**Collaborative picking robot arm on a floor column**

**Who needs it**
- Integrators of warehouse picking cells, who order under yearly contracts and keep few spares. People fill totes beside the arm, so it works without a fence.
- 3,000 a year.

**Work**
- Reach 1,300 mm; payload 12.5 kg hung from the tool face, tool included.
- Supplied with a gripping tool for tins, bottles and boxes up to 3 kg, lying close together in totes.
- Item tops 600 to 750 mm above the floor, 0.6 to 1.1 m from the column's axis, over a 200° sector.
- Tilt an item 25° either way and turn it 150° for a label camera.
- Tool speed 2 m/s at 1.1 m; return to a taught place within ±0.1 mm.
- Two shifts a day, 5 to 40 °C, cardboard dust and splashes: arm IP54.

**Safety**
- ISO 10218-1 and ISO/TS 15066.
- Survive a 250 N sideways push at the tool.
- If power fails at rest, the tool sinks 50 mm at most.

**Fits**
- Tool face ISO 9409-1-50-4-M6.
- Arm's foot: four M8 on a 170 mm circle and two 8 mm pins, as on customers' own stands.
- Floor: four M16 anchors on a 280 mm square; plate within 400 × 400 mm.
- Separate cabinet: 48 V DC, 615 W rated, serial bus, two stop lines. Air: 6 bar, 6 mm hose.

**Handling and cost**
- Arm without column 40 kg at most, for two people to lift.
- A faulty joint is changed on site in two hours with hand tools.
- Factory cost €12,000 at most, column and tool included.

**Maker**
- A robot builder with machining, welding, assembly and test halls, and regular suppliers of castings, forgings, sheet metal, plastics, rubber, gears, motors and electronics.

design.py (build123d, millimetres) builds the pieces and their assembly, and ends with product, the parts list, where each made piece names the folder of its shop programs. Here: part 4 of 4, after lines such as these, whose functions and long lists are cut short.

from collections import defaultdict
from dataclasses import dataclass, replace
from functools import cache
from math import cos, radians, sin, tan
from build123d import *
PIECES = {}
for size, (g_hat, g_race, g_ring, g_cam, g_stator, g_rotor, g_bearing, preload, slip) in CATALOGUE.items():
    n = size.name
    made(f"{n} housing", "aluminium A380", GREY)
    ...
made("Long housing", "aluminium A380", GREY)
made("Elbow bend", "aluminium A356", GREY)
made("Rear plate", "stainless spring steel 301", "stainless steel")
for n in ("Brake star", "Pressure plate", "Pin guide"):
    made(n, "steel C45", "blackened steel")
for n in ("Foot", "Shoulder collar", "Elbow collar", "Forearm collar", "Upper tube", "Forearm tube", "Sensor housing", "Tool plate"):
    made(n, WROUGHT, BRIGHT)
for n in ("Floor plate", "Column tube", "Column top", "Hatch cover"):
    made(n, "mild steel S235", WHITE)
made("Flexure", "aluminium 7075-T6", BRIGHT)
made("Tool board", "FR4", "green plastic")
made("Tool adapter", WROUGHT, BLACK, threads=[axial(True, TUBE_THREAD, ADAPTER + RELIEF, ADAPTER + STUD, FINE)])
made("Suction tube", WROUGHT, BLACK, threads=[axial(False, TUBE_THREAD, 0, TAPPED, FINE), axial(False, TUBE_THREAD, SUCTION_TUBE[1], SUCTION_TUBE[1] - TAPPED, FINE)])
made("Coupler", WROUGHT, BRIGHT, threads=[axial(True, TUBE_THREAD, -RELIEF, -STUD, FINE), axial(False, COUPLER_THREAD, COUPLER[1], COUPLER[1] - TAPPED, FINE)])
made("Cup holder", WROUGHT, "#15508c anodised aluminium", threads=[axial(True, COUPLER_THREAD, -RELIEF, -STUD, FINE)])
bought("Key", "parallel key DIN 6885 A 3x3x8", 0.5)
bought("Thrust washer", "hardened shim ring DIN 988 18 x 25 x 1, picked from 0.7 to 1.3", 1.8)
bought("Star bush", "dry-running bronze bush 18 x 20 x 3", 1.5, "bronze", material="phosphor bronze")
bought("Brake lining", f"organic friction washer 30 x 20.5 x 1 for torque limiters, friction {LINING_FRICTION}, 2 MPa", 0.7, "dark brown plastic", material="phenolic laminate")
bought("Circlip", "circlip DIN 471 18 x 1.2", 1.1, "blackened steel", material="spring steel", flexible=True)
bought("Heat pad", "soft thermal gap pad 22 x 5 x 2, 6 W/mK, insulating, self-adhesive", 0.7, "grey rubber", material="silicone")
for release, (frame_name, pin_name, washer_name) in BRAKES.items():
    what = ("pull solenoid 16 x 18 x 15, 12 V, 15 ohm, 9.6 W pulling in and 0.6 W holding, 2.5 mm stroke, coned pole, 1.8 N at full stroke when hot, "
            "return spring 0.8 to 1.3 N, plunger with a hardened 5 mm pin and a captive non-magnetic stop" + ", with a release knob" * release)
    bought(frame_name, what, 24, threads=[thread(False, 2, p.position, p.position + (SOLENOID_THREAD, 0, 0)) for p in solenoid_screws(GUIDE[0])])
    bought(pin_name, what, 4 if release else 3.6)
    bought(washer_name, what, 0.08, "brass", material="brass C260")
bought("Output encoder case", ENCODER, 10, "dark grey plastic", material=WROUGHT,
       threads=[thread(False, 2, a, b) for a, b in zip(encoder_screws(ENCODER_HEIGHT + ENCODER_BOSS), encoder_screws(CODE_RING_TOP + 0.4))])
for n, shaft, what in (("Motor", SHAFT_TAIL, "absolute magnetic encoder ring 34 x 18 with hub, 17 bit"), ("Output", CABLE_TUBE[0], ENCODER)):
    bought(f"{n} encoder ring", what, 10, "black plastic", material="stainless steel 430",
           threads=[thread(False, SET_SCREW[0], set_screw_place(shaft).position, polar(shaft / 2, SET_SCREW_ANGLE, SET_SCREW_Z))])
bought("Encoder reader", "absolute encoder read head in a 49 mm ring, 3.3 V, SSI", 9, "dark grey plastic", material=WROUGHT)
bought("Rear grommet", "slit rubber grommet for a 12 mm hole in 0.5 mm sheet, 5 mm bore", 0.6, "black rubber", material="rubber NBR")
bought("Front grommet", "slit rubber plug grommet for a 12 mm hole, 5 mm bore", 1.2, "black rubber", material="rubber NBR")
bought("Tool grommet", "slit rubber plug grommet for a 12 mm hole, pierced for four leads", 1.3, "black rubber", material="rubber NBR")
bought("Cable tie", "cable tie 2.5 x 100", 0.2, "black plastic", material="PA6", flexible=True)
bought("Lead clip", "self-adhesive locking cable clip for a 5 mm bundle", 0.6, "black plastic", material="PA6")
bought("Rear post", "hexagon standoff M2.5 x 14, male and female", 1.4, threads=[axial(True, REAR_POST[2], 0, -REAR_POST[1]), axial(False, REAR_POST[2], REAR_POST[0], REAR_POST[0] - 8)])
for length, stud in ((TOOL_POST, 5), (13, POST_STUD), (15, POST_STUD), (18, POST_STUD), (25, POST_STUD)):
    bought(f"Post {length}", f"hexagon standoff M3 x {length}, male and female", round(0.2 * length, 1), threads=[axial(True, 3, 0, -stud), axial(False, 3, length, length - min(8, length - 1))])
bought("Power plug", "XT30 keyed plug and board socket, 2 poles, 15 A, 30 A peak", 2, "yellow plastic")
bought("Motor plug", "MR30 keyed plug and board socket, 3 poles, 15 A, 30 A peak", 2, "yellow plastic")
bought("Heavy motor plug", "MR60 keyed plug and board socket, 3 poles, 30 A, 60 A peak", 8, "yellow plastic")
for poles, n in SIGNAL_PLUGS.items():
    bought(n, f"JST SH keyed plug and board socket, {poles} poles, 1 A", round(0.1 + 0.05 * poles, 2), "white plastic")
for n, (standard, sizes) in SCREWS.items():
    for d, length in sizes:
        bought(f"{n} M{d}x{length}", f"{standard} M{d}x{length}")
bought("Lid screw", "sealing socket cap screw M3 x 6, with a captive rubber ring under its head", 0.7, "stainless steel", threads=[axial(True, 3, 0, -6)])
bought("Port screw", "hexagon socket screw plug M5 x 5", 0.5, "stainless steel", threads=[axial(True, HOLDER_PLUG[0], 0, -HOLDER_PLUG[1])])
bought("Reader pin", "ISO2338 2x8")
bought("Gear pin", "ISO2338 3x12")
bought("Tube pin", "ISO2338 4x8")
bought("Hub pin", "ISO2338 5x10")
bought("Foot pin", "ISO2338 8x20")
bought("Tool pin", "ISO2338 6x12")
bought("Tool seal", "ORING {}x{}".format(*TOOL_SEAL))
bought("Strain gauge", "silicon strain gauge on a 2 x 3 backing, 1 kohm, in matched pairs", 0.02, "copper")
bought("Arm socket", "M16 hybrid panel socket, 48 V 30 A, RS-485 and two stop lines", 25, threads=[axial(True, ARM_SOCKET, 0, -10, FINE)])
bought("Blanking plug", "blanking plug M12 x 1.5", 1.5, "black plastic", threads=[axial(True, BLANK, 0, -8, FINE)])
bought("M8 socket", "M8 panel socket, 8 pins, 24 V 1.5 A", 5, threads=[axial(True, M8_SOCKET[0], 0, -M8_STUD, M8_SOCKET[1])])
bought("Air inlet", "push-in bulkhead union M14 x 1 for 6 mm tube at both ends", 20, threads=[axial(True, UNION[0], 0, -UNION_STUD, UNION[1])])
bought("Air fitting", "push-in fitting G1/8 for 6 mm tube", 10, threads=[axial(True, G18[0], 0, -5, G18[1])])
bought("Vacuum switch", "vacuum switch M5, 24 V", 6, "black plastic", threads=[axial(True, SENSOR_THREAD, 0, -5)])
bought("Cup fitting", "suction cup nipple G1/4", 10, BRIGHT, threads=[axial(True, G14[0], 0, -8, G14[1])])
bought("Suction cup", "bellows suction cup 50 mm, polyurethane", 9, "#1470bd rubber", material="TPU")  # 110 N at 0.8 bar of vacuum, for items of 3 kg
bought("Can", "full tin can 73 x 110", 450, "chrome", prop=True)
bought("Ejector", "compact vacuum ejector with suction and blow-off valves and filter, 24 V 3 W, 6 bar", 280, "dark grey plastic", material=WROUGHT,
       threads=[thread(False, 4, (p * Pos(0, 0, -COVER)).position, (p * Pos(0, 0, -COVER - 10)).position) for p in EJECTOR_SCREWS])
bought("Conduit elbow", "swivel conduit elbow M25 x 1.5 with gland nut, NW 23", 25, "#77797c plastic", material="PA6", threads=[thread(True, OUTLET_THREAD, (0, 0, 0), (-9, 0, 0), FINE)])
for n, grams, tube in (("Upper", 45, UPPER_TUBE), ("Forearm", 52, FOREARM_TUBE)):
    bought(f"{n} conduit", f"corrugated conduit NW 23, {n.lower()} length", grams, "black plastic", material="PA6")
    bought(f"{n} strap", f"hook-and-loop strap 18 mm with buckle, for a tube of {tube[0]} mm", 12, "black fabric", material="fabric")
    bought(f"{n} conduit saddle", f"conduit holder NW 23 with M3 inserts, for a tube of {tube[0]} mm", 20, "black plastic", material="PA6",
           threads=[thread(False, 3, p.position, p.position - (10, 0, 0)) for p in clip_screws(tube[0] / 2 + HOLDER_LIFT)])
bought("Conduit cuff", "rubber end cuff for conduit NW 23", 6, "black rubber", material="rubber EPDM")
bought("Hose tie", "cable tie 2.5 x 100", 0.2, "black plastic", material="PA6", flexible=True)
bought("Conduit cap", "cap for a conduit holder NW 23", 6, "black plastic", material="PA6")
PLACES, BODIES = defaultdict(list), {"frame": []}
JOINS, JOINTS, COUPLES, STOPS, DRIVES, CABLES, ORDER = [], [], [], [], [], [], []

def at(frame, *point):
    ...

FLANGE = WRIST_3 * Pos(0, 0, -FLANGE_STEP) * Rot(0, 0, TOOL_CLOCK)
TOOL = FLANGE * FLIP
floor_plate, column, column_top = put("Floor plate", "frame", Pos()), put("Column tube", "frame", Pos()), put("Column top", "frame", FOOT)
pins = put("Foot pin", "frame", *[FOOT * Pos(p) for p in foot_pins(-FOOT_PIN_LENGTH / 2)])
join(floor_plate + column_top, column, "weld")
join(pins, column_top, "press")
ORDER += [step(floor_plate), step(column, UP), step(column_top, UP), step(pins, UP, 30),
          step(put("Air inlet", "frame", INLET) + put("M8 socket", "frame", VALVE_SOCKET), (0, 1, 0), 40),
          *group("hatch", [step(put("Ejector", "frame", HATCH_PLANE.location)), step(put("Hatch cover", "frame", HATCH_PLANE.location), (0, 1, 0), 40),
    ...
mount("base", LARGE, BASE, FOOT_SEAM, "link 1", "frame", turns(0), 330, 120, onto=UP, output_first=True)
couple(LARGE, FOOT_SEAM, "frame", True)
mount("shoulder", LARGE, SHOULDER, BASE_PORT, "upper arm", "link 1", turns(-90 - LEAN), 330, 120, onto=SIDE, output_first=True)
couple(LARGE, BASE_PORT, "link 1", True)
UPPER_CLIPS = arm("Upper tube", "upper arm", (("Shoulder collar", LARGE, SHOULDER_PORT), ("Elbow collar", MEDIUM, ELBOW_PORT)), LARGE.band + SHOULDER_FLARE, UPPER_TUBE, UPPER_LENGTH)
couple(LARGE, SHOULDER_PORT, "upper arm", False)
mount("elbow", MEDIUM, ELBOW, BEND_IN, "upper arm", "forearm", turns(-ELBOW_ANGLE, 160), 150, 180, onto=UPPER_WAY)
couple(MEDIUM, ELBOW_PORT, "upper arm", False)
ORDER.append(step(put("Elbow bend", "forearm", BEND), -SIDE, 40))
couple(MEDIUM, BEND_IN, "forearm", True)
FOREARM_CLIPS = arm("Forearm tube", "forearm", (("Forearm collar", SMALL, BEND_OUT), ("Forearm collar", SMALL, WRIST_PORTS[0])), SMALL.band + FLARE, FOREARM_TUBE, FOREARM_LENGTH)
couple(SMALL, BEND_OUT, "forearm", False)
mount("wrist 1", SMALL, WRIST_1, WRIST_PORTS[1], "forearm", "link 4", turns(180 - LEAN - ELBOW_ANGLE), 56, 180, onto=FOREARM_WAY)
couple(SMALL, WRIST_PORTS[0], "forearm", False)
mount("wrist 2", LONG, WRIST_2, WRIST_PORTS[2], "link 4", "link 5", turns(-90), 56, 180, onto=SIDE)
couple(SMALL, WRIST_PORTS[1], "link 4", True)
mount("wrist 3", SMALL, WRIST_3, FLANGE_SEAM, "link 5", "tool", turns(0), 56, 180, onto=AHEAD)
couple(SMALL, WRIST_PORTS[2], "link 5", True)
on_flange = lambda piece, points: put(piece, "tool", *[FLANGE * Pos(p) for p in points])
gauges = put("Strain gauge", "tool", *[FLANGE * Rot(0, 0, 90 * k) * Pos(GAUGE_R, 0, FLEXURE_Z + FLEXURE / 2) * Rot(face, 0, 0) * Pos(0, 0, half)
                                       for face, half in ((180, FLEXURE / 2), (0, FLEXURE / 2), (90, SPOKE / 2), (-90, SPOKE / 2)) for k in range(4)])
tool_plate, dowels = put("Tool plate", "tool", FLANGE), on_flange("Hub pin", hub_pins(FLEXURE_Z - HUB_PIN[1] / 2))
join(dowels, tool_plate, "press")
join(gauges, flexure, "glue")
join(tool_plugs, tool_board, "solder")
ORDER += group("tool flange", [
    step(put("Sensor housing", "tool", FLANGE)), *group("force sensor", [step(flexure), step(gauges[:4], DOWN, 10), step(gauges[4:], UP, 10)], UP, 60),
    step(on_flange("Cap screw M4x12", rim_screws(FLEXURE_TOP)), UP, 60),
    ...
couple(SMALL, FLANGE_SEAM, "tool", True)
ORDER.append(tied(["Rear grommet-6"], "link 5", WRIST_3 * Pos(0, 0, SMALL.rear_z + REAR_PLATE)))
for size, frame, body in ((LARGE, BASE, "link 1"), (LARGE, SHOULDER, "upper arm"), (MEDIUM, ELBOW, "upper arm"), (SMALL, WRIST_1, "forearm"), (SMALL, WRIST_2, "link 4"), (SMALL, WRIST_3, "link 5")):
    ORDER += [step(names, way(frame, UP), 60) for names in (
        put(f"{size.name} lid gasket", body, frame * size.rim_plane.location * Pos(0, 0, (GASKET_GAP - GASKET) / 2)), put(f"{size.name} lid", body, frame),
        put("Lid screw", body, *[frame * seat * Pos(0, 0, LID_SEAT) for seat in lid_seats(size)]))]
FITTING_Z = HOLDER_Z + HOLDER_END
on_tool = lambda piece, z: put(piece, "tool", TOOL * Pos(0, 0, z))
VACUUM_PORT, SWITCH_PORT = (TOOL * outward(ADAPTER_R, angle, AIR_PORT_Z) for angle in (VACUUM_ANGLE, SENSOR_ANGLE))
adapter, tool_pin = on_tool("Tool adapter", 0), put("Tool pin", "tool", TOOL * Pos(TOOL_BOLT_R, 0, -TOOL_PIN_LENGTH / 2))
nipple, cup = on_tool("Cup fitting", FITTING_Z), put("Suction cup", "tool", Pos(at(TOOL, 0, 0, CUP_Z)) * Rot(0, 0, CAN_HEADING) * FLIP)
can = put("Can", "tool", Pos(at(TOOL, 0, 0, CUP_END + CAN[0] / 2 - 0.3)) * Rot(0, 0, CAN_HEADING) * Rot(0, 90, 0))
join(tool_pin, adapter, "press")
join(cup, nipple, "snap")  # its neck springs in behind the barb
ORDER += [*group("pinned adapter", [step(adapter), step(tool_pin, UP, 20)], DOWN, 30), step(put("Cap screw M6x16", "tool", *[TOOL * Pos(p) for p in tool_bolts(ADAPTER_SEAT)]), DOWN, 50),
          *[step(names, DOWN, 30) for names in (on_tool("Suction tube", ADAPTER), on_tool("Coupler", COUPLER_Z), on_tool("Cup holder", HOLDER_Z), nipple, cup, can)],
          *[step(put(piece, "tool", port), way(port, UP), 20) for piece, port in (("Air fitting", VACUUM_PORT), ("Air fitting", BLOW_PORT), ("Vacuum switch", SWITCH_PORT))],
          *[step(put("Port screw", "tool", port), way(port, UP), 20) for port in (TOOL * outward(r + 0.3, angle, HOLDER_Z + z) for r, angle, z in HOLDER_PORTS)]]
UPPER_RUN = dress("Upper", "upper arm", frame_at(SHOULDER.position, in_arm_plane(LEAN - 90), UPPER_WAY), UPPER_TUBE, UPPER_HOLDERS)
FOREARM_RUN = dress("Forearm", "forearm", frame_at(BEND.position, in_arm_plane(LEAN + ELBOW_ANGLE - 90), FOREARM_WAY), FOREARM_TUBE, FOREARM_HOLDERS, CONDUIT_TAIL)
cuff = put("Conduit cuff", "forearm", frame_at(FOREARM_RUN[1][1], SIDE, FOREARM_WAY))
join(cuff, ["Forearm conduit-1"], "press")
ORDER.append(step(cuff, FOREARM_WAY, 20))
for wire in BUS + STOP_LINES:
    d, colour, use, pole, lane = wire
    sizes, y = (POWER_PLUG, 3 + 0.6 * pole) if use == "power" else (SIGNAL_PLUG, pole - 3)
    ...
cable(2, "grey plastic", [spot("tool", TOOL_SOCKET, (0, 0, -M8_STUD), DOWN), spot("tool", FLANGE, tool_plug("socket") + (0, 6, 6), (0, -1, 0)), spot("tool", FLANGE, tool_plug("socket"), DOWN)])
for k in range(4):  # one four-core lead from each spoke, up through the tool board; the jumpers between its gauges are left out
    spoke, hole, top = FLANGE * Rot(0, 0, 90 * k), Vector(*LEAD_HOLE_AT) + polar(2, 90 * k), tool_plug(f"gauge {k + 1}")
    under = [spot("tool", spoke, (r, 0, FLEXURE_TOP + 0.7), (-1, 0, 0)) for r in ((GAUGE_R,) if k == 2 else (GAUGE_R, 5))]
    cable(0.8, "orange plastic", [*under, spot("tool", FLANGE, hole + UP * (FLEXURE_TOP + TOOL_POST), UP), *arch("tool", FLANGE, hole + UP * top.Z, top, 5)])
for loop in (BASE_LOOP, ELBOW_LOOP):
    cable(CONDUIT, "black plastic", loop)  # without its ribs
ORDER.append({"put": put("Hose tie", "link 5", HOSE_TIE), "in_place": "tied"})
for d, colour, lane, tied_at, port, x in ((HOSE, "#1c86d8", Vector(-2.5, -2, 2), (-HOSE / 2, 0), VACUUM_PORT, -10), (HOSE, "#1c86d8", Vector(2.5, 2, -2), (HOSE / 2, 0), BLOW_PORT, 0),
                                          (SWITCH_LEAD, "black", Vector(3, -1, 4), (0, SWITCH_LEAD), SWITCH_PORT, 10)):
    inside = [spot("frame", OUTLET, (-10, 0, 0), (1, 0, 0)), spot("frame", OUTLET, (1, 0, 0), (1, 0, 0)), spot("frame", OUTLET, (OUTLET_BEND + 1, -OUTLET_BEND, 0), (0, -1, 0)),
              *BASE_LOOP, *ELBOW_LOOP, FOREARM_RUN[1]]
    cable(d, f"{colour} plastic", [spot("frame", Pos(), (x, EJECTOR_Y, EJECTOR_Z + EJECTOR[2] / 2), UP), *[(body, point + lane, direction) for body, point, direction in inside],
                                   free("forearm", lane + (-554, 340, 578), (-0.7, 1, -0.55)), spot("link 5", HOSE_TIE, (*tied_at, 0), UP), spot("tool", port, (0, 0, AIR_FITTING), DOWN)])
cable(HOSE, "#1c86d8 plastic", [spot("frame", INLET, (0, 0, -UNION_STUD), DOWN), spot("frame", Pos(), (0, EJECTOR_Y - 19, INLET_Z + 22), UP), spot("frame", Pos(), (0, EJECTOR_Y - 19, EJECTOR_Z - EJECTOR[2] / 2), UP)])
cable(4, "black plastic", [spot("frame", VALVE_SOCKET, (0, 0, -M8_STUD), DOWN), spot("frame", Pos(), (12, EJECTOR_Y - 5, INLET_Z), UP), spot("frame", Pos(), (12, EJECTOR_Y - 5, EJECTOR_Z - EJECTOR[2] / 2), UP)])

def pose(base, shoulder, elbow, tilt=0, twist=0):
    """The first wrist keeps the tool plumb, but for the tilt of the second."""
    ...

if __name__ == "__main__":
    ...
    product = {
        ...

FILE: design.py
        "pieces": PIECES,
        "bodies": BODIES,
        "joins": JOINS,
        "joints": JOINTS,
        "stops": STOPS,
        "couples": COUPLES,
        "drives": DRIVES,
        "tools": [{"on": "Tool plate-1", "at": list(FLANGE.position), "payload_kg": 12.5}],

        # 48 V, 13 A (30 A peak): from the cabinet, which holds mains, a 15 A fuse, earth and contactor, to the arm socket, then by the red and black leads and XT30 plugs from board to board.
        # The cabinet's brake resistor lies on the arm's side of the contactor and runs on the bus itself: it cuts in at 53 V and holds it under 56 V.
        # All seven boards have the same surge diode, which conducts from 60 V, and a fuse before their 100 V converter.
        # 12 V, 1 A and 3.3 V, 0.2 A: converters on each drive board, for gate drivers and brake, and for controller and encoders. The second processor has a 3.3 V regulator of its own.
        # 24 V, 1 A: converter on the tool board, through a resettable fuse and the grey lead, with two poles and cores each way, to the tool socket; four of its eight pins are wired
        # 24 V, 0.2 A: from the cabinet to the column's socket, for the ejector's two valves and, by the black lead in the conduit, the vacuum switch.
        # Each motor: three phase leads to its board's six-transistor bridge (24, 16 and 7 A rms at peak torque, by size; MR60 plugs, MR30 in the wrists), and a white two-core lead from its thermistor.
        # Each brake: two leads to its board's low-side switch, 0.8 A for 50 ms and then 0.2 A. Each encoder: an orange four-core lead to its SSI input.
        # Force sensor: four gauge leads to the tool board, which reads all eight half bridges at once, 1,000 times a second. Commands: the white and brown RS-485 pair, from board to board.
        # Stop: the yellow and grey leads carry 24 V, 15 mA from the two channels of the cabinet's safety board. On each drive each holds one of two switches in series,
        # which feed gate drivers and brake coil. If either line falls, the bridge is dead and the pin drops, whatever the bus or the firmware does.
        # Limits of angle, speed and force: two processors on each drive read both encoders and the three phase currents, whose sum proves the amplifiers. Each reports by its own transceiver
        # to its own channel of the safety board, checks the other's report, and can open one of the two switches; the safety board drops its line if a report is missing or the two differ.
        # The stop button is on the cell's panel: the drives brake for 0.5 s at most, then both lines fall and the contactor cuts the 48 V. Without mains they fall at once.
        "cables": CABLES,
        "order": ORDER,
        "show": [{"move": pose(0, -14, -8, 0, -15), "seconds": 1},  # down into the storage tote
                 {"move": pose(0, 6, 8, 15, 90), "seconds": 1.2},  # lift, and show the item to the camera
                 {"move": pose(-65, -12, 28, -15, 135), "seconds": 1.8},  # across to an order tote
                 {"move": pose(-65, -26, 16, 0, 65), "seconds": 1},  # set it down
                 {"move": pose(0, 0, 0), "seconds": 1.3}],
        "carries": [{"on": ["Tool plate-1"], "newtons": 123}],
        "stands": False,
        "mounted": ["Floor plate-1"],
        "spec": {"grams": 33500 + 33000,  # the arm, and an estimate for column, conduit and suction tool
                 "volts": 48, "watts": 615, "ip": 54,  # the arm; the column is vented
                 "loads": [{"on": "Cup holder-1", "newtons": 250, "way": [1, 0, 0]}],  # a collision at the highest force limit
                 "mates": [["Tool plate-1", "PCD 50"], ["Foot-1", "PCD 170"]],
                 "flows": [{"of": "air", "bar": 0.8, "in": list(at(TOOL, 0, 0, FITTING_Z + 2)), "out": list(at(VACUUM_PORT, 0, 0, 2)), "bore": 3.5}]},  # the pressure is a vacuum
    }
